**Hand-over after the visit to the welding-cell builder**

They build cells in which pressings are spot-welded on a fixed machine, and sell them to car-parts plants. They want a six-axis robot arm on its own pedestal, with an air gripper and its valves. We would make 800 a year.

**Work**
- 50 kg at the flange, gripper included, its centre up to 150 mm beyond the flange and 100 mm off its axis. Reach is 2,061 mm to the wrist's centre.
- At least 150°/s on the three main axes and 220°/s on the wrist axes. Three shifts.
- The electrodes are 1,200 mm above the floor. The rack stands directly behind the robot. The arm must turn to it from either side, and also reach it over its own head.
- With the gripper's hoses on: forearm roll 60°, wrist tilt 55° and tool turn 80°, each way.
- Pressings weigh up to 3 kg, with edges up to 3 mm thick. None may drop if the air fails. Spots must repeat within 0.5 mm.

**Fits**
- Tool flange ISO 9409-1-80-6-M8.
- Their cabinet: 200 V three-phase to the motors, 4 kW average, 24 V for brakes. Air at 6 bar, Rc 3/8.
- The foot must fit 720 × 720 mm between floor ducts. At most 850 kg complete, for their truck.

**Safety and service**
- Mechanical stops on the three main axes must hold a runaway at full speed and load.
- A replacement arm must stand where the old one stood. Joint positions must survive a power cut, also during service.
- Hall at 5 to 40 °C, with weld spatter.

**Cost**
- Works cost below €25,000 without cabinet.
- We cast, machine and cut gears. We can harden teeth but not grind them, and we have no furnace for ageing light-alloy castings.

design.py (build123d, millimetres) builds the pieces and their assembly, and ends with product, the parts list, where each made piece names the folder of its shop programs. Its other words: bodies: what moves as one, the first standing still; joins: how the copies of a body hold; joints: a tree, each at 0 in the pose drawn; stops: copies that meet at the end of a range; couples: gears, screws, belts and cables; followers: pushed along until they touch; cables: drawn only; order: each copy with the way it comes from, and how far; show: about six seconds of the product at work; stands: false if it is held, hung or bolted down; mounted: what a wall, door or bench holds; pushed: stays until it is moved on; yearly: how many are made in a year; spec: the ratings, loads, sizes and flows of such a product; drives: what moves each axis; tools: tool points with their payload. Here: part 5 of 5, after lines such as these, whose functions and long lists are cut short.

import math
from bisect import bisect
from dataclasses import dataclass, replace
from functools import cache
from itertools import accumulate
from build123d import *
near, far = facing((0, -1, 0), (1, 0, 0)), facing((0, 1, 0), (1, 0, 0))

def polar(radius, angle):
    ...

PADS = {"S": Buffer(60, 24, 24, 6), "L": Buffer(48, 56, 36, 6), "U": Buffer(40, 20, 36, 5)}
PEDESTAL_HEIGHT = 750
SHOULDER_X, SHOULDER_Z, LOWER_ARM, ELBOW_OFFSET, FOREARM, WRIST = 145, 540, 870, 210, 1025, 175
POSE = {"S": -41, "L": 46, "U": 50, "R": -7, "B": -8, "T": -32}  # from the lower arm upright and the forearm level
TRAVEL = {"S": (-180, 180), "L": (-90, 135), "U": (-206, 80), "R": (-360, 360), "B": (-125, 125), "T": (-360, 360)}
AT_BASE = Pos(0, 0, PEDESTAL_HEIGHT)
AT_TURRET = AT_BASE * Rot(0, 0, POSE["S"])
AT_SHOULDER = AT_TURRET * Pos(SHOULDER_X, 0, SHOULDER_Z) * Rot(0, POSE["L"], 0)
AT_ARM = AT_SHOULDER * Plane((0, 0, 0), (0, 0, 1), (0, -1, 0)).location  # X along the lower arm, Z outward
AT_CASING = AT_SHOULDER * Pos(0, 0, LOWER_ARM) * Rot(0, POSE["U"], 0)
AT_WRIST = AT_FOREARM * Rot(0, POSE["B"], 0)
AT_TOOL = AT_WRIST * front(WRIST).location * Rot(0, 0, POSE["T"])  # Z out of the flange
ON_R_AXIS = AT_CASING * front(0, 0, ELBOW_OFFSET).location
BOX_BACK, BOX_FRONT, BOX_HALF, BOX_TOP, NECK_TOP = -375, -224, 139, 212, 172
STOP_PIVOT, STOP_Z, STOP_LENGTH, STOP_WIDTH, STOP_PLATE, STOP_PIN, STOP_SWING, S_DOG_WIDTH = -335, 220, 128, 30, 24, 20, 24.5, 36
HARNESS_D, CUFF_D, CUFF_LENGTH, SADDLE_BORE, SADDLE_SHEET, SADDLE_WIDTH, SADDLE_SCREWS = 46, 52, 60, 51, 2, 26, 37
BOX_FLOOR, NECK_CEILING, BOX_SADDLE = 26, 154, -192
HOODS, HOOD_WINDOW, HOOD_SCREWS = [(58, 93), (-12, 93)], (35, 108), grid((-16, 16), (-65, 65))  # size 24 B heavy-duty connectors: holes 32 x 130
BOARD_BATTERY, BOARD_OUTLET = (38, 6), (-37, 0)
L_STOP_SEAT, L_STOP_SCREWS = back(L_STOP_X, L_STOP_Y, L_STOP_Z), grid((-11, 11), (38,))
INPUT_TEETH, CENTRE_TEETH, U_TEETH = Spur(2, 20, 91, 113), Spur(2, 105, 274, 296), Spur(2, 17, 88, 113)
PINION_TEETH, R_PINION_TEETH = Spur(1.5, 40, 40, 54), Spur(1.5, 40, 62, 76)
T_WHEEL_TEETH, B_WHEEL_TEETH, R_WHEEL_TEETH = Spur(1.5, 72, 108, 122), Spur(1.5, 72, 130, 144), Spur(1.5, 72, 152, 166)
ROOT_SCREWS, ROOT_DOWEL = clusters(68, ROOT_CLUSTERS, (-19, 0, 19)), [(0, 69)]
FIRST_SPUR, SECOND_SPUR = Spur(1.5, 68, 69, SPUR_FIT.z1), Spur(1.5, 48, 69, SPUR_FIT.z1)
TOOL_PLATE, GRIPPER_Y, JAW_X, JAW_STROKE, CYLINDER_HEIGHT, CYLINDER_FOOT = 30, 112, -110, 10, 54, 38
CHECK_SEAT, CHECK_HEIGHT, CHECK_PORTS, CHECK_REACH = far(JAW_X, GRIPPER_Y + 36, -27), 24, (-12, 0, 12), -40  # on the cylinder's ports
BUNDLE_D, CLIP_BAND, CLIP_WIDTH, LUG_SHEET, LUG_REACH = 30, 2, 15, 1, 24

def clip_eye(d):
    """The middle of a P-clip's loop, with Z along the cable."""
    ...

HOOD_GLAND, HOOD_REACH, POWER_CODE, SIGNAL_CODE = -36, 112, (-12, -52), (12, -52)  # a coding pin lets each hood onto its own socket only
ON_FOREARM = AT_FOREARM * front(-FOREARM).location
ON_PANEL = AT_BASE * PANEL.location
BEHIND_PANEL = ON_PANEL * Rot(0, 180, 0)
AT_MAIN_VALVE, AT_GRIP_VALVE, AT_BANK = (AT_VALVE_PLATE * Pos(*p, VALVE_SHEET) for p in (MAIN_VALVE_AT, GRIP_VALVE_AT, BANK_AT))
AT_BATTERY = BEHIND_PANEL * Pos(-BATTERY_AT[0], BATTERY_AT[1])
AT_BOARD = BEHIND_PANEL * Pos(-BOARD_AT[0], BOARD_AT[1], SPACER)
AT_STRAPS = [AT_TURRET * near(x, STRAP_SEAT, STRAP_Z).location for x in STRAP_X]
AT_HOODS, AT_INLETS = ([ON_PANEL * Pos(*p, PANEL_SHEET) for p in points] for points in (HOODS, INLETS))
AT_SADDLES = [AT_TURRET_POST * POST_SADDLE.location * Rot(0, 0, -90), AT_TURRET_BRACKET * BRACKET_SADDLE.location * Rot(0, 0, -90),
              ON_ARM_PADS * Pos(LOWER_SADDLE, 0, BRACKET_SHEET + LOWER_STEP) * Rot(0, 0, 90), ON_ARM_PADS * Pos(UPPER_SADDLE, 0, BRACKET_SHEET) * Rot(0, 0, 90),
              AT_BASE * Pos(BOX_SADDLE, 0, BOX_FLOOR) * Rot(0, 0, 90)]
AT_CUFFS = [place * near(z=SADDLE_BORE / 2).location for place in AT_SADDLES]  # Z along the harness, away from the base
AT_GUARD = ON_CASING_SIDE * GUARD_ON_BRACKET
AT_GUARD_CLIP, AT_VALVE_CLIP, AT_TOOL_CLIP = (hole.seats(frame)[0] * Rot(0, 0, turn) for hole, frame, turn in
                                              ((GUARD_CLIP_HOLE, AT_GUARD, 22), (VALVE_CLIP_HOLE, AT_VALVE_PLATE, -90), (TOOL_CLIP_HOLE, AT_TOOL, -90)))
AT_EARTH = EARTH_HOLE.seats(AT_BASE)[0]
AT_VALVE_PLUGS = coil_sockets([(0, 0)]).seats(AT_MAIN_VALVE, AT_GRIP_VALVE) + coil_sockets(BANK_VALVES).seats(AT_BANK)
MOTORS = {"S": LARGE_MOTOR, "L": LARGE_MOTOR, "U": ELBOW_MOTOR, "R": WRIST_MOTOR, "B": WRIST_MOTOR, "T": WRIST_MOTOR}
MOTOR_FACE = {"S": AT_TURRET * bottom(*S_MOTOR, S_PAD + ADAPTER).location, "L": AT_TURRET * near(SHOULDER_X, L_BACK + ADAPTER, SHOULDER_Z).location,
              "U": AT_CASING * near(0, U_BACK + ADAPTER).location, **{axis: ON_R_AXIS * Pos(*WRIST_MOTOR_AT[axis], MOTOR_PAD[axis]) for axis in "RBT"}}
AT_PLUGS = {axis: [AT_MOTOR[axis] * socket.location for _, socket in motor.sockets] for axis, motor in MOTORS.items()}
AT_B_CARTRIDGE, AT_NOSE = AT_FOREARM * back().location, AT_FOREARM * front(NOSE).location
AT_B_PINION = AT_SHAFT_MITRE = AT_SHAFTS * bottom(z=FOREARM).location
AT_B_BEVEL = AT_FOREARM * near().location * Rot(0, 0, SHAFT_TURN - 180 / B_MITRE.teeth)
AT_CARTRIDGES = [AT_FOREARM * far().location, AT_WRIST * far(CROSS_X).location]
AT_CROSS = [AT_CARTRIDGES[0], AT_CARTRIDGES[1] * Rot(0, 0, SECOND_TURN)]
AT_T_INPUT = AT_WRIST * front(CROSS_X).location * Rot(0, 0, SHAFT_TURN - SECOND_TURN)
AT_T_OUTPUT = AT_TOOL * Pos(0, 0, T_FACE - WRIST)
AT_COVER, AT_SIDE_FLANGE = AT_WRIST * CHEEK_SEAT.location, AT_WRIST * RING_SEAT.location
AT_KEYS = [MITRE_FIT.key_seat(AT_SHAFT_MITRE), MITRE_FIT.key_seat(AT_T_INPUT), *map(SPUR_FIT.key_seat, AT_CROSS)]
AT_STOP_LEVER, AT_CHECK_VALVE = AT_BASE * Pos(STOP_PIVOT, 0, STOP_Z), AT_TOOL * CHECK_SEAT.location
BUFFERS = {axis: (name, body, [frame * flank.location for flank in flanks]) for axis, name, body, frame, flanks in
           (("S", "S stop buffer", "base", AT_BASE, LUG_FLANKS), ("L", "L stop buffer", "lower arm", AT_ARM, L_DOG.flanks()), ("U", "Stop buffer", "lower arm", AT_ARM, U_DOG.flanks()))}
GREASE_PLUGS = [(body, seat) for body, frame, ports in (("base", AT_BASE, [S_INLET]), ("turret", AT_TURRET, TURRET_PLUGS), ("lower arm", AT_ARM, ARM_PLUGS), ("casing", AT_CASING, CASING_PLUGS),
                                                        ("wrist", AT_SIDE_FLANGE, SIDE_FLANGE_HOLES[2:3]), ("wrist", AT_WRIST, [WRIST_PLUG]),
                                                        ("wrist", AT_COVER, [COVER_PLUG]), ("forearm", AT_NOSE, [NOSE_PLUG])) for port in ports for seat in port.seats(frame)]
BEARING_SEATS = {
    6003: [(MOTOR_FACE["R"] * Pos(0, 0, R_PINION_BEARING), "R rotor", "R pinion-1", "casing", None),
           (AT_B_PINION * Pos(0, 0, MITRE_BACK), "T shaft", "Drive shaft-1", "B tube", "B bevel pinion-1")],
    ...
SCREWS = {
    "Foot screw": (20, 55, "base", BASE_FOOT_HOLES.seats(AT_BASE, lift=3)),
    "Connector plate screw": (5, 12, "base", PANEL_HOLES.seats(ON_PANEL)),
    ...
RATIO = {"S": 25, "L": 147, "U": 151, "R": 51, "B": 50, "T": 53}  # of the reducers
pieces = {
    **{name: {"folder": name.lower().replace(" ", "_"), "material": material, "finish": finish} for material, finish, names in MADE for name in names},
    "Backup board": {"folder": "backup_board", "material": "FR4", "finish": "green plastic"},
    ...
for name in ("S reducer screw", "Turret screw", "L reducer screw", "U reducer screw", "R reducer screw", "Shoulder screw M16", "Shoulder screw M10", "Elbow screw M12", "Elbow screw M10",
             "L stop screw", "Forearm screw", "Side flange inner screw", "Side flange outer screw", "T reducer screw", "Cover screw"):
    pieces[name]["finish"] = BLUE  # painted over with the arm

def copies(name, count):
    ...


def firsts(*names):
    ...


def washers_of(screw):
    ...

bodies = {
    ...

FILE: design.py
    "casing": firsts("U reducer case", "U O-ring", "Casing", "T retainer", "U motor adapter", "U input seal", "U motor stator", "R reducer case", "Elbow bracket", "Harness guard", "Harness guide", "Valve bracket",
                     "Valve plate", "Main valve", "Gripper valve", "Valve bank", "Harness clip", "Hose clip", *copies("Guard stud", 2), *copies("Lock nut", 4),
                     *copies("Wrist motor stator", 3), *copies("Wrist motor seal", 3), *copies("Motor plug", 4), *copies("Encoder plug", 6)[2:], *copies("Valve plug", 6)),
    "forearm": firsts("R reducer output", "Output flange", "Drive tube seal", "Forearm dowel", "Forearm", "Nose cover", "Nose O-ring", "B reducer case", "Bearing housing", "Tube bearing housing",
                      "B pinion cartridge", "Cartridge O-ring", "Cartridge shim", "B pinion seal", *copies("Forearm washer", len(ROOT_SCREWS))),
    "wrist": firsts("B reducer output", "Wrist housing", "Cheek seal", "Gear cover", "Side flange", "Second bearing housing", "T reducer case"),
    "flange": firsts("T reducer output", "Access plug-3", "Tool flange", "Tool dowel", "Gripper plate", "Gripper cylinder", "Fixed jaw", "Harness clip-2", "Check valve", *copies("Gripper dowel", 2)),
    "jaw": firsts("Gripper piston", "Moving jaw"),
    "S input": firsts("S reducer input", "Centre gear"), "S rotor": firsts("Large motor rotor-1", "Input gear-1"),
    "L rotor": firsts("Large motor rotor-2", "Input gear-2", "L reducer input"), "U rotor": firsts("U motor rotor", "U input gear", "U reducer input"),
    "R input": firsts("R reducer input", "R gear", "B retainer"), "R rotor": firsts("Wrist motor rotor-1", "R pinion", "R pinion circlip"),
    "B input": firsts("B reducer input", "Shim", "B bevel gear"),
    "B tube": firsts("B gear", "B gear circlip", "Drive tube", "B bevel pinion", "B bearing shim", "B pinion circlip", "Shaft bearing circlip", "Drive shaft seal", "Drive shaft bush"),
    "B rotor": firsts("Wrist motor rotor-2", "Wrist pinion-1"),
    "T input": firsts("T reducer input", "Mitre gear-2", "Mitre shim-2", "Gear key-2", "End washer-2"),
    "second cross shaft": firsts("Cross pinion-2", "Pinion shim-2", "Bearing spacer-2", "Second spur gear", "Gear key-4", "End washer-4"),
    "first cross shaft": firsts("Cross pinion-1", "Pinion shim-1", "Bearing spacer-1", "First spur gear", "Gear key-3", "End washer-3"),
    "T shaft": firsts("T gear", "T gear circlip", "Drive shaft", "Mitre gear-1", "Mitre shim-1", "Gear key-1", "End washer-1"),
    "T rotor": firsts("Wrist motor rotor-3", "Wrist pinion-2")}

joins = [
    *[[a, b, "weld"] for a in ("Pedestal column-1", *copies("Pedestal rib", 4)) for b in ("Pedestal foot-1", "Pedestal top-1")],  # MAG fillets
    *[[rib, "Pedestal column-1", "weld"] for rib in copies("Pedestal rib", 4)],
    *[[*firsts(a, b), "press"] for a, b in [("S tube seal", "Turret"), ("Input seal-1", "Motor adapter-1"), ("Input seal-2", "Motor adapter-2"), ("U input seal", "U motor adapter"),
                                            ("Drive tube seal", "Output flange"), ("Cheek seal", "Wrist housing"), ("B pinion seal", "B pinion cartridge"), ("Forearm dowel", "Output flange"), ("Tool dowel", "Tool flange"),
                                            ("Guard stud-1", "Harness guard"), ("Guard stud-2", "Harness guard"), ("Drive shaft seal", "B bevel pinion"), ("Drive shaft bush", "Drive tube"),
                                            ("Tube bearing housing", "Forearm"), *zip(copies("Wrist motor seal", 3), copies("Wrist motor stator", 3))]],
    *[[pin, plate, "press"] for name, plate in (("Foot dowel", "Pedestal top-1"), ("Gripper dowel", "Gripper plate-1")) for pin in copies(name, 2)],
    *[[*firsts(gear, shaft), "press"] for gear, shaft in [("Mitre gear-1", "Drive shaft"), ("Mitre gear-2", "T reducer input"), ("First spur gear", "Cross pinion-1"), ("Second spur gear", "Cross pinion-2")]],
    ["Drive tube-1", "B bevel pinion-1", "glue"],  # retaining compound in the spline
    *[[cuff, saddle, "clamp"] for cuff, saddle in zip(copies("Harness cuff", len(AT_CUFFS)), copies("Saddle", len(AT_SADDLES)))]]
for k, (body, _) in enumerate(GREASE_PLUGS, 1):
    bodies[body].append(f"Grease plug-{k}")
for name, body, seats in BUFFERS.values():
    bodies[body] += copies(name, len(seats))
for name, (_, _, body, seats) in SCREWS.items():
    bodies[body] += copies(name, len(seats)) + washers_of(name)
for number, seats in BEARING_SEATS.items():
    for k, (_, inner_body, shaft, outer_body, housing) in enumerate(seats, 1):
        bodies[inner_body].append(f"Bearing {number} inner-{k}")
        bodies[outer_body].append(f"Bearing {number} outer-{k}")
        joins += [[f"Bearing {number} {side}-{k}", seat, "press"] for side, seat in (("inner", shaft), ("outer", housing)) if seat]


def point(frame, x=0, y=0, z=0):
    return list((frame * Pos(x, y, z)).position)


def way(frame, x=0, y=0, z=1):
    return list((frame * Pos(x, y, z)).position - frame.position)


def hinge(name, on, moves, frame, **more):
    """A hinge about the frame's Z."""
    return {"name": name, "type": "hinge", "on": on, "moves": moves, "at": point(frame), "axis": way(frame), **more}


CROSSWISE = far().location
LINKS = ["base", "turret", "lower arm", "casing", "forearm", "wrist", "flange"]
AXES = {"S": AT_TURRET * Pos(0, 0, 240), "L": AT_SHOULDER * far(0, -120).location, "U": AT_CASING * far(0, -135).location,
        "R": ON_R_AXIS * Pos(0, 0, 240), "B": AT_WRIST * CROSSWISE, "T": AT_TOOL * Pos(0, 0, -28)}
# The ranges are the robot's. With this cell's valve plate and dress pack fitted, its soft limits are U -165 to 80, R -70 to 85, B -65 to 65 and T -125 to 90.
joints = [
    *[hinge(axis, on, moves, AXES[axis], range=[end - POSE[axis] for end in TRAVEL[axis]]) for axis, on, moves in zip(AXES, LINKS, LINKS[1:])],
    {"name": "grip", "type": "slide", "on": "flange", "moves": "jaw", "at": point(AT_TOOL, JAW_X, GRIPPER_Y, -20), "axis": way(AT_TOOL), "range": [0, JAW_STROKE]},
    hinge("stop lever", "base", "stop lever", AT_BASE * Pos(STOP_PIVOT, 0, STOP_Z + STOP_PLATE / 2), range=[-STOP_SWING, STOP_SWING]),
    hinge("S input", "turret", "S input", AXES["S"]),
    *[hinge(f"{axis} rotor", "turret" if axis in "SL" else "casing", f"{axis} rotor", MOTOR_FACE[axis]) for axis in MOTORS],
    hinge("R input", "casing", "R input", AXES["R"]),
    hinge("B input", "forearm", "B input", AT_B_BEVEL * Pos(0, 0, 60)), hinge("B tube", "forearm", "B tube", ON_FOREARM * Pos(0, 0, FOREARM - 53)),
    hinge("T input", "wrist", "T input", AT_T_INPUT * Pos(0, 0, 45)), hinge("second cross shaft", "wrist", "second cross shaft", AT_CROSS[1] * Pos(0, 0, 50)),
    hinge("first cross shaft", "forearm", "first cross shaft", AT_CROSS[0] * Pos(0, 0, 50)), hinge("T shaft", "forearm", "T shaft", ON_FOREARM * Pos(0, 0, FOREARM - 35))]


def geared(follows, drive, ratio, follower, driver, **more):
    return {"follows": follows, "drive": drive, "ratio": ratio, "between": firsts(follower, driver), **more}


WRIST_STAGE = T_WHEEL_TEETH.teeth / PINION_TEETH.teeth
# The wrist is a differential: the B and T rotors also follow R by -WRIST_STAGE, and the first cross shaft also follows B by 1. Each couple names its main drive only
couples = [
    geared("S input", "S", RATIO["S"], "S reducer input", "S reducer carrier", unit=True),
    *[geared(f"{axis} rotor" if axis in "LU" else f"{axis} input", axis, RATIO[axis], f"{axis} reducer input", f"{axis} reducer output", unit=True) for axis in "LURBT"],
    geared("S rotor", "S input", CENTRE_TEETH.teeth / INPUT_TEETH.teeth, "Input gear-1", "Centre gear"),
    geared("R rotor", "R input", -WRIST_STAGE, "R pinion", "R gear"),
    geared("B tube", "B input", 1, "B bevel pinion", "B bevel gear"), geared("B rotor", "B tube", -WRIST_STAGE, "Wrist pinion-1", "B gear"),
    geared("second cross shaft", "T input", -1, "Cross pinion-2", "Mitre gear-2"),
    geared("first cross shaft", "second cross shaft", -SECOND_SPUR.teeth / FIRST_SPUR.teeth, "First spur gear", "Second spur gear"),
    geared("T shaft", "first cross shaft", 1, "Mitre gear-1", "Cross pinion-1"), geared("T rotor", "T shaft", -WRIST_STAGE, "Wrist pinion-2", "T gear")]

# At most motor torque x ratio x efficiency (0.78 to 0.85 on the main axes, 0.7 in the wrist); the amplifiers hold the peaks to 2.6 times that at most.
# At full speed the motors run at 3750 to 4500 rpm.
MOTOR_COPY = {"S": "Large motor %s-1", "L": "Large motor %s-2", "U": "U motor %s-1", "R": "Wrist motor %s-1", "B": "Wrist motor %s-2", "T": "Wrist motor %s-3"}
RATINGS = {"S": (2100, 5000, 180), "L": (2930, 7300, 178), "U": (1065, 2700, 178), "R": (345, 800, 250), "B": (340, 700, 250), "T": (250, 400, 360)}
COUPLED = {"B": {"with": "R"}, "T": {"with": "B"}}  # the T motor turns with R as well
drives = [*[{"joint": axis, "by": [MOTOR_COPY[axis] % "stator", MOTOR_COPY[axis] % "rotor"], "rated": rated, "peak": peak, "speed": speed, "brake": True, **COUPLED.get(axis, {})}
            for axis, (rated, peak, speed) in RATINGS.items()],
          {"joint": "grip", "by": firsts("Gripper cylinder", "Gripper piston"), "rated": 1100, "peak": 1170, "speed": 100}]


def put(frame, travel, *names):
    """Pieces come down the frame's Z, or up it if the travel is negative."""
    return {"put": firsts(*names), "from": way(frame, z=math.copysign(1, travel)), "travel": abs(travel)}


def fasten(*names):
    return [put(SCREWS[name][3][0], SCREWS[name][1] + 25, *batch) for name in names for batch in (washers_of(name), copies(name, len(SCREWS[name][3]))) if batch]


def clamp_harness(k, travel):
    return [put(AT_SADDLES[k - 1], travel, f"{name}-{k}") for name in ("Harness cuff", "Saddle")]


def sideways(frame, lift, x, y, *names):
    """Pieces come in from the side, and then down the frame's Z."""
    return {"put": firsts(*names), "path": [way(frame, z=lift), way(frame, x, y, 0)]}


def aside(group, first, *later):
    return {"group": group, "steps": [{"put": firsts(*first)}, *later]}


def bearing(number, k, travel):
    return put(BEARING_SEATS[number][k - 1][0], travel, f"Bearing {number} inner-{k}", f"Bearing {number} outer-{k}")


def unit_of(axis):
    return [f"{axis} reducer {part}" for part in ("case", "carrier" if axis == "S" else "output", "input")]


def motor_steps(axis, gear, screw, *more):
    shaft_seal = [put(MOTOR_FACE[axis], 60, MOTOR_COPY[axis] % "seal")] if MOTORS[axis].seal else []
    return [aside(f"{axis} motor", [MOTOR_COPY[axis] % "stator", MOTOR_COPY[axis] % "rotor"], *shaft_seal, put(MOTOR_FACE[axis], 70, gear), *fasten(f"{axis} {screw} screw, thread lock"), *more),
            put(MOTOR_FACE[axis], -330, f"@{axis} motor"), *fasten(f"{axis} motor screw")]


def cross_shaft_steps(k, which, housing):
    frame, group, shaft = AT_CARTRIDGES[k - 1], f"{which.lower()} cartridge", f"{which.lower()} pinion"
    return [aside(shaft, [f"Cross pinion-{k}"], put(frame, 60, f"Pinion shim-{k}"), key_step(k + 2, 20)),
            aside(group, [housing], bearing(6904, 2 * k - 1, -20), put(frame, 40, f"Bearing spacer-{k}"), bearing(6904, 2 * k, 20), put(frame, -60, f"@{shaft}")),
            put(frame, 80, f"@{group}"), *fasten(f"{which} housing screw")]


def key_step(k, along):
    return sideways(AT_KEYS[k - 1], 3, along, 0, f"Gear key-{k}")


def buffer_steps(axis):
    pad, _, seats = BUFFERS[axis]
    return [put(seat, PADS[axis].height + 13, f"{name}-{k}") for k, seat in enumerate(seats, 1) for name in (pad, f"{axis} buffer screw, thread lock")]


order = [
    {"put": ["Pedestal foot-1"]}, put(AT_BASE, 50, "Pedestal column"), put(AT_BASE, PEDESTAL_HEIGHT, *copies("Pedestal rib", 4)), put(AT_BASE, 50, "Pedestal top"),
    put(AT_BASE, 30, *copies("Foot dowel", 2)), put(AT_BASE, 50, "Base"), put(AT_BASE, 220, *copies("Foot washer", 8)), *fasten("Foot screw"),
    *buffer_steps("S"), put(AT_BASE, 50, "Stop lever"), put(AT_BASE, 80, "Stop pivot"),
    sideways(AT_BASE, 5, -240, 0, "Harness cuff-5"), sideways(AT_BASE, 55, -240, 0, "Saddle-5"),
    put(AT_BASE, 190, *washers_of("Base saddle screw")), put(AT_BASE, 190, *copies("Base saddle screw", 2)), put(AT_BASE, 50, *copies("Access plug", 2)),
    aside("panel", ["Connector plate"], put(ON_PANEL, 40, "Power socket", "Signal socket", "Air inlet", "User socket"), *fasten("Connector screw"),
          put(BEHIND_PANEL, 30, "Encoder battery", *copies("Board spacer", 4)), put(BEHIND_PANEL, 40, "Backup board"), *fasten("Battery screw", "Board screw")),
    put(ON_PANEL, 30, "Earth lug"), *fasten("Earth screw"), put(ON_PANEL, 80, "@panel"), *fasten("Connector plate screw"), put(ON_PANEL, 40, "Power hood", "Signal hood"),
    put(AT_BASE, 100, *unit_of("S")), *fasten("S reducer screw"), put(AT_BASE, 60, "Centre gear"), *fasten("Centre gear screw"), put(AT_BASE, 60, "S O-ring"),
    aside("turret", ["Turret"], put(AT_BASE, -90, "S tube seal"), bearing(6910, 1, -60)), put(AT_BASE, 120, "@turret"), *fasten("Turret screw"),
    put(AT_TURRET * L_STOP_SEAT.location, 40, "L stop"), *fasten("L stop screw"),
    put(AT_STRAPS[0], 20, *copies("Turret strap", 2)), *fasten("Strap screw"),
    aside("bracket", ["Turret bracket"], *clamp_harness(2, 90), *fasten("Bracket saddle screw")),
    put(AT_BASE, 60, "@bracket"), put(AT_BASE, 90, "Turret post"), *fasten("Turret bracket screw"), *clamp_harness(1, 60), *fasten("Post saddle screw"),
    put(MOTOR_FACE["S"], -20, "Motor adapter-1"), *fasten("S adapter screw"), put(MOTOR_FACE["S"], -30, "Input seal-1"), *motor_steps("S", "Input gear-1", "gear"),
    aside("L reducer", unit_of("L"), put(MOTOR_FACE["L"], -30, "L O-ring")), put(AT_ARM, 160, "@L reducer"), *fasten("L reducer screw"),
    aside("lower arm", ["Lower arm"], *buffer_steps("L"), *buffer_steps("U")), put(AT_ARM, 55, "@lower arm"), *fasten("Shoulder screw M16", "Shoulder screw M10"),
    put(MOTOR_FACE["L"], -40, "Motor adapter-2"), *fasten("L adapter screw"), put(MOTOR_FACE["L"], -30, "Input seal-2"),
    *motor_steps("L", "Input gear-2", "gear"),
    aside("U reducer", unit_of("U"), put(MOTOR_FACE["U"], -30, "U O-ring")),
    aside("R and B gears", ["R gear"], bearing(6808, 1, -20), put(ON_R_AXIS, -20, "B retainer"), put(ON_R_AXIS, -30, "B gear"), put(ON_R_AXIS, 20, "B gear circlip")),
    aside("R reducer", unit_of("R"), put(ON_R_AXIS, -30, "@R and B gears"), *fasten("R gear screw")),
    aside("T gear", ["T gear"], put(ON_R_AXIS, -30, "T retainer"), bearing(6905, 1, -30), put(ON_R_AXIS, -20, "T gear circlip")),  # three pins through its web press the plate and the ring home
    aside("casing", ["Casing"], put(AT_ARM, 80, "@U reducer"), *fasten("U reducer screw"), put(ON_R_AXIS, 110, "@T gear"), *fasten("T retainer screw, thread lock"), put(ON_R_AXIS, 90, "@R reducer"),
          *fasten("R reducer screw"), put(ON_R_AXIS, 20, "Output flange"), *fasten("Output flange screw"), put(ON_R_AXIS, 60, "Drive tube seal", "Forearm dowel")),
    put(AT_ARM, -80, "@casing"), *fasten("Elbow screw M12", "Elbow screw M10"),
    put(MOTOR_FACE["U"], -40, "U motor adapter"), *fasten("U adapter screw"), put(MOTOR_FACE["U"], -30, "U input seal"), *motor_steps("U", "U input gear", "gear"),
    aside("drive tube", ["Drive tube"], put(ON_FOREARM, -20, "Drive shaft bush")),
    aside("shaft set", ["B bevel pinion"], put(AT_B_PINION, -40, "Drive shaft seal"), bearing(6003, 2, -30), put(AT_B_PINION, -20, "Shaft bearing circlip"),
          bearing(6808, 2, 60), put(AT_B_PINION, 60, "B pinion cartridge"), bearing(6808, 3, 40), put(AT_B_PINION, 30, "B bearing shim"), put(AT_B_PINION, 30, "B pinion circlip"),
          put(AT_B_PINION, 30, "B pinion seal"), put(AT_B_PINION, 60, "Cartridge O-ring"), put(ON_FOREARM, -90, "Drive shaft"), put(ON_FOREARM, 30, "Mitre shim-1"), key_step(1, -30),
          put(ON_FOREARM, 30, "Mitre gear-1"), put(ON_FOREARM, 20, "End washer-1"), *fasten("T shaft end screw, thread lock"), put(ON_FOREARM, -900, "@drive tube")),
    aside("nose cover", ["Nose cover"], put(AT_NOSE, -20, "Nose O-ring"), put(AT_NOSE, 20, f"Grease plug-{len(GREASE_PLUGS)}")),
    aside("tube bearing", ["Tube bearing housing"], bearing("60_32", 1, -25)),
    aside("B reducer", unit_of("B"), put(AT_B_BEVEL, -20, "Shim"), put(AT_B_BEVEL, -20, "B bevel gear"), *fasten("B bevel screw")),
    aside("T reducer", unit_of("T"), put(AT_T_INPUT, -30, "Mitre shim-2"), key_step(2, -30), put(AT_T_INPUT, -30, "Mitre gear-2"),
          put(AT_T_INPUT, -20, "End washer-2"), *fasten("T input end screw, thread lock"), put(AT_T_OUTPUT, 25, "Access plug-3")),
    aside("forearm", ["Forearm"], put(AT_NOSE, 170, "Cartridge shim"), put(AT_NOSE, FOREARM, "@shaft set"), *fasten("Cartridge screw, thread lock"),
          put(ON_FOREARM, -280, "@tube bearing"), put(AT_NOSE, 50, "@nose cover"), *fasten("Nose cover screw"), put(AT_TOOL, 200, "Wrist housing"),
          *cross_shaft_steps(1, "First", "Bearing housing"), put(AT_COVER, 40, "Cheek seal"), bearing(6814, 1, 30), *cross_shaft_steps(2, "Second", "Second bearing housing"),
          put(AT_COVER, 30, "First spur gear"), put(AT_COVER, 30, "Second spur gear"), put(AT_COVER, 20, "End washer-3", "End washer-4"),
          *fasten("First end screw, thread lock", "Second end screw, thread lock"), put(AT_COVER, 40, "Gear cover"), *fasten("Cover screw"),
          put(AT_SIDE_FLANGE, 90, "@B reducer"), *fasten("B reducer screw"), put(AT_SIDE_FLANGE, 40, "Side flange"), *fasten("Side flange inner screw", "Side flange outer screw"),
          put(AT_TOOL, 60, "@T reducer"), *fasten("T reducer screw"), put(AT_TOOL, 20, "Tool flange"), *fasten("Tool flange screw")),
    put(ON_R_AXIS, 260, "@forearm"), *[put(ON_R_AXIS, 30, name) for name in copies("Forearm washer", len(ROOT_SCREWS))],
    *[put(ON_R_AXIS, 110, name) for name in copies("Forearm screw", len(ROOT_SCREWS))],
    *motor_steps("R", "R pinion", "pinion", bearing(6003, 1, 30), put(MOTOR_FACE["R"], 20, "R pinion circlip")),
    *motor_steps("B", "Wrist pinion-1", "pinion"), *motor_steps("T", "Wrist pinion-2", "pinion"),
    *[put(AT_PLUGS[axis][0], 15, *plugs) for axis, *plugs in zip(MOTORS, copies("Large motor plug", 2) + copies("Motor plug", 4), copies("Encoder plug", 6))],
    *[put(seat, 25, f"Grease plug-{k}") for k, (_, seat) in enumerate(GREASE_PLUGS[:-1], 1)],
    put(AT_ARM, 30, "Lower harness plate", "Upper harness plate"), *fasten("Harness plate screw"), *clamp_harness(3, 60), *clamp_harness(4, 60), *fasten("Arm saddle screw"),
    put(AT_ARM, 20, "Elbow bracket", "Harness guide"), *fasten("Elbow bracket screw"),
    aside("guard", ["Harness guard"], sideways(AT_GUARD, 22, -80, 0, *copies("Guard stud", 2))),
    put(AT_ARM, 30, "@guard"), put(AT_ARM, -25, "Lock nut-1", "Lock nut-2"),
    {"put": ["Harness clip-1"], "from": way(AT_GUARD, -1, 0, 0), "travel": 90}, *fasten("Guard clip screw"), put(AT_GUARD_CLIP, 70, "Lock nut-3"),
    put(AT_CASING, 30, "Valve bracket"), *fasten("Valve bracket screw"), put(AT_ARM, 30, "Valve plate"), *fasten("Valve plate screw"),
    put(AT_ARM, 30, "Hose clip"), *fasten("Hose clip screw"), put(AT_ARM, -25, "Lock nut-4"),
    put(AT_ARM, 30, "Main valve", "Gripper valve", "Valve bank"), *fasten("Valve screw"), put(AT_ARM, 30, *copies("Valve plug", 6)),
    aside("gripper", ["Gripper plate"], put(AT_TOOL, 50, *copies("Gripper dowel", 2)), put(AT_TOOL, -30, "Gripper cylinder", "Gripper piston"), *fasten("Cylinder screw"),
          put(AT_CHECK_VALVE, 30, "Check valve"), *fasten("Check valve screw"), put(AT_TOOL, 40, "Moving jaw"), *fasten("Moving jaw screw"),
          put(AT_TOOL, 20, "Fixed jaw"), *fasten("Fixed jaw screw"), put(AT_TOOL, -60, "Harness clip-2"), *fasten("Tool clip screw")),
    put(AT_TOOL, 20, "Tool dowel"), put(AT_TOOL, 80, "@gripper"), *fasten("Gripper screw")]


def via(body, frame, *points):
    return [[body, point(frame, *p[:3]), *([way(frame, *p[3:])] if p[3:] else [])] for p in points]


def cable(d, *stretches, finish="black rubber"):
    return {"d": d, "finish": finish, "through": [p for stretch in stretches for p in stretch]}


def motor_leads(axis, body, frame, *points):
    """The power and brake lead, and the encoder lead beside it."""
    return [cable(d, via(body, frame, *[(x - shift, y, z + shift, *heading) for x, y, z, *heading in points]), via(body, place, (0, 0, plug.reach, 0, 0, -1)))
            for d, shift, place, (plug, _) in zip((HARNESS[axis][0], ENCODER_LEAD), (0, 8), AT_PLUGS[axis], MOTORS[axis].sockets)]


def in_cuff(line):
    _, y, z = HARNESS[line]
    return BOX_SADDLE - CUFF_LENGTH / 2, y, CUFF_LEVEL + z, 1, 0, 0


def service_loop(line, socket_y, *loop_y):
    """A line's way through the connector box. Its full turn pays out when the plate is drawn back for a change of battery."""
    d, y, z = HARNESS[line]
    r = LOOP_RADIUS - z
    turn = [(LOOP_X + across, y + loop_y[0] + (loop_y[1] - loop_y[0]) * k / 4, CUFF_LEVEL + LOOP_RADIUS + up, -up / r, 0, across / r) for k in range(5) for across, up in [polar(r, 90 * k - 90)]]
    return cable(d, via("base", AT_BASE, (BOX_BACK + 14, socket_y + y, CUFF_LEVEL + z + 5, 1, 0, 0), *turn, in_cuff(line)))


def through_cuff(body, k):
    return via(body, AT_CUFFS[k - 1], *[(0, 0, end * CUFF_LENGTH / 2, 0, 0, 1) for end in (-1, 1)])


# Rails, all from the cabinet, whose two-channel stop circuit drops the motors' contactor and the brakes. Its breaker, its fuses and each amplifier's overload trip guard them.
#   200 V three-phase and earth from one amplifier an axis, through the power hood to each motor's front plug. S and L: 24 A, peak 70 A, by 70 A contacts, 6 mm2 and M40 plugs.
#     U: 11 A, peak 28 A, 2.5 mm2; R, B and T: 7 A, peak 17 A, 1.5 mm2; all four by 40 A contacts and M23 plugs. The cores are ETFE, 150 C: bundled, 6 mm2 carries over 30 A.
#   24 V 5 A for the six brakes, one output each, through the signal hood and then in the power leads.
#   5 V 1 A and a serial pair for each of the six encoders, through the signal hood to each motor's rear plug, M17.
#   3.6 V 1 mA from the lithium pack through the backup board, whose diodes bar charging and whose resistor holds a short to 36 mA; it joins the encoder leads behind the signal socket.
#   24 V 0.5 A from six outputs for the solenoid valves, and one input for the gripper's pressure switch, through the user socket. The user cable's cores leave the harness in sleeved pairs.
#   The arm's own earth, 6 mm2, ends on the earth screw.
# Air at 6 bar runs from the inlet through the harness to the gripper valve, whose two lines reach the cylinder: with the coil off it grips.
# If a hose or the supply fails, the check valve on the cylinder keeps the grip, and its pressure switch stops the robot.
# A tee feeds the valve bank through the main valve. The tooling that the bank's four valves work is left off, and their ports are plugged
SLEEVE, L_BRANCH, SPLIT, CUFF_LEVEL = "#8d8a84 plastic", (3, 2, 272, 0, 0, 1), (20, -92, 372), BOX_FLOOR + SADDLE_BORE / 2
# The harness is a cloth sleeve round loose lines, which fill 61% of it and each bend on their own: their diameters, and their places (y, z) in the base's cuff.
ENCODER_LEAD, AIR_HOSE, LOOP_X, LOOP_RADIUS = 5, 12, -292, 54
HARNESS = {"S": (14, -1, -14.5), "L": (14, -13, -7), "U": (11, -15, 6), "R": (9.5, 0.5, -2.5), "B": (9.5, -6, 16), "T": (9.5, -4.5, 6),
           "encoders": (3 * ENCODER_LEAD, 12, -7), "user": (12, 14, 6.5), "air": (AIR_HOSE, 5, 15)}
GUARD_EYE, VALVE_EYE, TOOL_EYE = (place * clip_eye(d).location for place, d in ((AT_GUARD_CLIP, HARNESS_D), (AT_VALVE_CLIP, BUNDLE_D), (AT_TOOL_CLIP, HARNESS_D)))
GUARD_WRAP = [(152, -321, 34, 3, 0, 1), (194, -321, 48, 3, 0, 1)]  # black tape wraps the sleeve where it enters the guard
cables = [
    *[cable(26, via("base", hood, (0, HOOD_GLAND, HOOD_REACH, 0, 0, 1), (0, -65, 177), (0, -142, 208), (0, -500, 173), (0, -750, 200), (0, -826, 330), (0, -828, 520))) for hood in AT_HOODS],
    cable(14, via("base", AT_INLETS[0], (0, 0, 26, 0, 0, 1), (0, -50, 125), (0, -300, 175), (0, -780, 200), (0, -876, 330), (0, -877, 520))),
    cable(12, via("base", AT_INLETS[1], (0, 0, 26, 0, 0, 1), (8, -50, 125), (24, -300, 160), (24, -710, 195), (24, -807, 330), (24, -808, 520))),
    cable(7, via("base", AT_EARTH, (0, -LUG_REACH, 4.2, 0, -1, 0), (0, -100, 55), (0, -165, 150), (-12, -400, 175), (-12, -680, 205), (-12, -762, 330), (-12, -763, 520))),
    cable(HARNESS_D, through_cuff("base", 5), via("base", AT_BASE, (-145, 0, 51.5, 1, 0, 0), (-42.5, 0, 94), (0, 0, 197, 0, 0, 1)), via("turret", AT_TURRET, L_BRANCH), finish=SLEEVE),
    cable(HARNESS_D, via("turret", AT_TURRET, L_BRANCH, (-9, -16, 342), (-52, -58, 375), (-106, -78, 416)), through_cuff("turret", 1),
          via("turret", AT_TURRET, (-296, -86, 428), (-326, -156, 374), (-273, -223, 363)), through_cuff("turret", 2),
          via("lower arm", AT_ARM, (-136, 27, 282), (-19, 0, 295)), through_cuff("lower arm", 3), through_cuff("lower arm", 4),
          via("lower arm", AT_ARM, (545, 9, 304), (598, 44, 319), (678, 91, 334), (754, 87, 339), (809, 29, 337)),
          via("casing", AT_CASING, (80, -330, 24), *GUARD_WRAP), via("casing", GUARD_EYE, (0, 0, 0, 0, 0, 1)),
          via("casing", AT_CASING, (252, -317, 108), (274, -320, 191), (312, -268, 272), (312, -161, 286), (264, -102, 329), (190, -108, 373), (90, -106, 374), SPLIT), finish=SLEEVE),
    cable(HARNESS_D + 2, via("casing", AT_CASING, *GUARD_WRAP)),
    # Each stretch of the harness is set to length in its cuffs.
    *[service_loop(axis, -HOODS[0][0] + 7, -50, -10) for axis in MOTORS], service_loop("encoders", 4, 22, 0), service_loop("user", 61, 56, 24),
    cable(AIR_HOSE, via("base", AT_INLETS[0], (0, 0, -16, 0, 0, -1)), via("base", AT_BASE, (-304, 86, 152), (-264, 99, 127), (-265, 87, 79), (-279, 50, 63), (-258, 12, 65), in_cuff("air"))),
    cable(4, via("base", AT_BATTERY, (-25, 0, 40, 0, 0, 1), (-50, 2, 59)), via("base", AT_BOARD, (*BOARD_BATTERY, 9, 0, 0, -1))),
    cable(5, via("base", AT_BOARD, (*BOARD_OUTLET, 9, 0, 0, 1)), via("base", AT_BASE, (-335, -68, 178), (-335, -8, 162)), via("base", AT_HOODS[1], (0, 46, -18, 0, 0, 1))),
    *motor_leads("S", "turret", AT_TURRET, (-218, -72, 466, -1, 0, 0), (-265, -57, 497), (-255, -37, 538)),
    *motor_leads("L", "turret", AT_TURRET, L_BRANCH, (14, 22, 363), (45, 65, 373), (85, 125, 355), (128, 178, 357)),
    *motor_leads("U", "casing", AT_CASING, SPLIT, (-70, -40, 368), (-150, -20, 296), (-176, -10, 197), (-165, 40, 100), (-165, 120, 25)),
    *motor_leads("R", "casing", AT_CASING, SPLIT, (-20, 0, 385), (-45, 140, 372), (-55, 215, 280), (-45, 205, 175)),
    *motor_leads("B", "casing", AT_CASING, SPLIT, (-35, -10, 366), (-60, 129, 374), (-44, 194, 316)),
    *motor_leads("T", "casing", AT_CASING, SPLIT, (-30, -88, 368)),
    cable(7, via("casing", AT_CASING, SPLIT, (-3, -91, 422), (-37, -95, 474)), via("casing", AT_VALVE_PLUGS[0], (-38, 0, 15, 1, 0, 0))),
    cable(7, via("casing", AT_CASING, SPLIT, (-10, -85, 430), (-50, -85, 540), (-42, -95, 670)), via("casing", AT_VALVE_PLUGS[1], (-38, 0, 15, 1, 0, 0)), finish=SLEEVE),
    *[cable(7, via("casing", AT_CASING, (230, -95, 362), (272, -90, 385), (268, -100, 430), (215, -108 - 2 * k, 470), (160 - 6 * k, -106, 525 + 22 * k)), via("casing", plug, (-38, 0, 15, 1, 0, 0)), finish=SLEEVE)
      for k, plug in enumerate(AT_VALVE_PLUGS[2:])],
    cable(AIR_HOSE, via("casing", AT_CASING, (110, -92, 385), (50, -70, 402), (-5, -66, 440), (-44, -62, 530), (-16, -60, 603), (38, -45, 623)), via("casing", AT_GRIP_VALVE, (15, -60, 10, 0, 1, 0))),
    cable(AIR_HOSE, via("casing", AT_CASING, (110, -92, 385), (60, -56, 406)), via("casing", AT_MAIN_VALVE, (10, -52, 10, 0, 1, 0))),
    cable(AIR_HOSE, via("casing", AT_MAIN_VALVE, (76, -18, 11, 1, 0, 0), (112, -54, 17, 0, -1, 0), (148, -91, 21, 1, 0, 0)), via("casing", AT_BANK, (-14, -188, 12, 0, 1, 0), (-14, -160, 10.5, 0, 1, 0))),
    *[cable(8, via("casing", AT_GRIP_VALVE, (68, 8 + k, 10, 1, 0, 0)), via("casing", AT_CASING, (150 + k, -45, 690), (150 + k, -55, 590), (168 + k, -62, 490), (205 + k, -62, 415 + k)),
            via("casing", VALVE_EYE, (-k, 0, 20, 0, 0, -1))) for k in (-5, 5)],
    cable(5, via("casing", AT_CASING, (190, -100, 385), (232, -72, 422)), via("casing", VALVE_EYE, (0, 8, 20, 0, 0, -1))),
    # The cell's own dress pack carries both lines and the switch's lead. It is 1.3 m long, and pulled round the wrist it needs 1.24 m within the cell's soft limits.
    cable(BUNDLE_D, via("casing", VALVE_EYE, (0, 0, 20, 0, 0, -1), (0, 0, -12, 0, 0, -1)), via("casing", AT_CASING, (430, -30, 348), (555, 0, 305), (640, 40, 290))),
    cable(HARNESS_D, via("casing", AT_CASING, (640, 40, 290), (750, 130, 230), (871, 200, 140), (997, 240, 77), (1114, 250, 67), (1177, 245, 130)),
          via("flange", AT_TOOL, (150, 152, -28)), via("flange", TOOL_EYE, (0, 0, -14, 0, 0, 1), (0, 0, 12, 0, 0, 1)), finish="#57504a plastic"),
    *[cable(8 if y else 5, via("flange", TOOL_EYE, (0, -y, 12, 0, 0, 1)), via("flange", AT_TOOL, (-19, 176, y - 52), (-100, 168, y - 95), (-156, 162, y - 105, -1, 0, 0), (y - 195, 160, -66, 0, 0, 1)),
            via("flange", AT_CHECK_VALVE, (CHECK_REACH, y, CHECK_HEIGHT / 2, 1, 0, 0))) for y in CHECK_PORTS]]

product = {
    "name": "Six-axis industrial robot arm, 50 kg, for a welding cell",
    "yearly": 800,
    "pieces": pieces, "bodies": bodies, "joins": joins, "joints": joints, "couples": couples, "drives": drives, "cables": cables, "order": order,
    "followers": [{"joint": "stop lever", "between": ["Stop lever-1", "Turret-1"], "pushed": True}],
    "stops": [{"joint": "grip", "at": JAW_STROKE, "between": ["Moving jaw-1", "Fixed jaw-1"]}, {"joint": "grip", "at": 0, "between": ["Gripper piston-1", "Gripper cylinder-1"]}],
    "tools": [{"on": "Tool flange-1", "at": point(AT_TOOL), "payload_kg": 50}],
    "stands": False, "mounted": ["Pedestal foot-1"],  # on eight M20 floor anchors
    "show": [{"move": {"grip": JAW_STROKE}, "seconds": 0.4}, {"move": {"L": -30, "U": -20, "B": 45}, "seconds": 1.2},
             {"move": {"S": 85, "L": -15, "U": -55, "R": 90, "B": 70, "T": 120}, "seconds": 1.6}, {"move": {"R": -60, "B": -55, "T": -90}, "seconds": 1.3},
             {"move": {axis: 0 for axis in AXES}, "seconds": 1.6}, {"move": {"grip": 0}, "seconds": 0.4}],
    "spec": {"grams": 765000, "volts": 200, "watts": 4000, "mates": [["Tool flange-1", "PCD 80"]]},
}
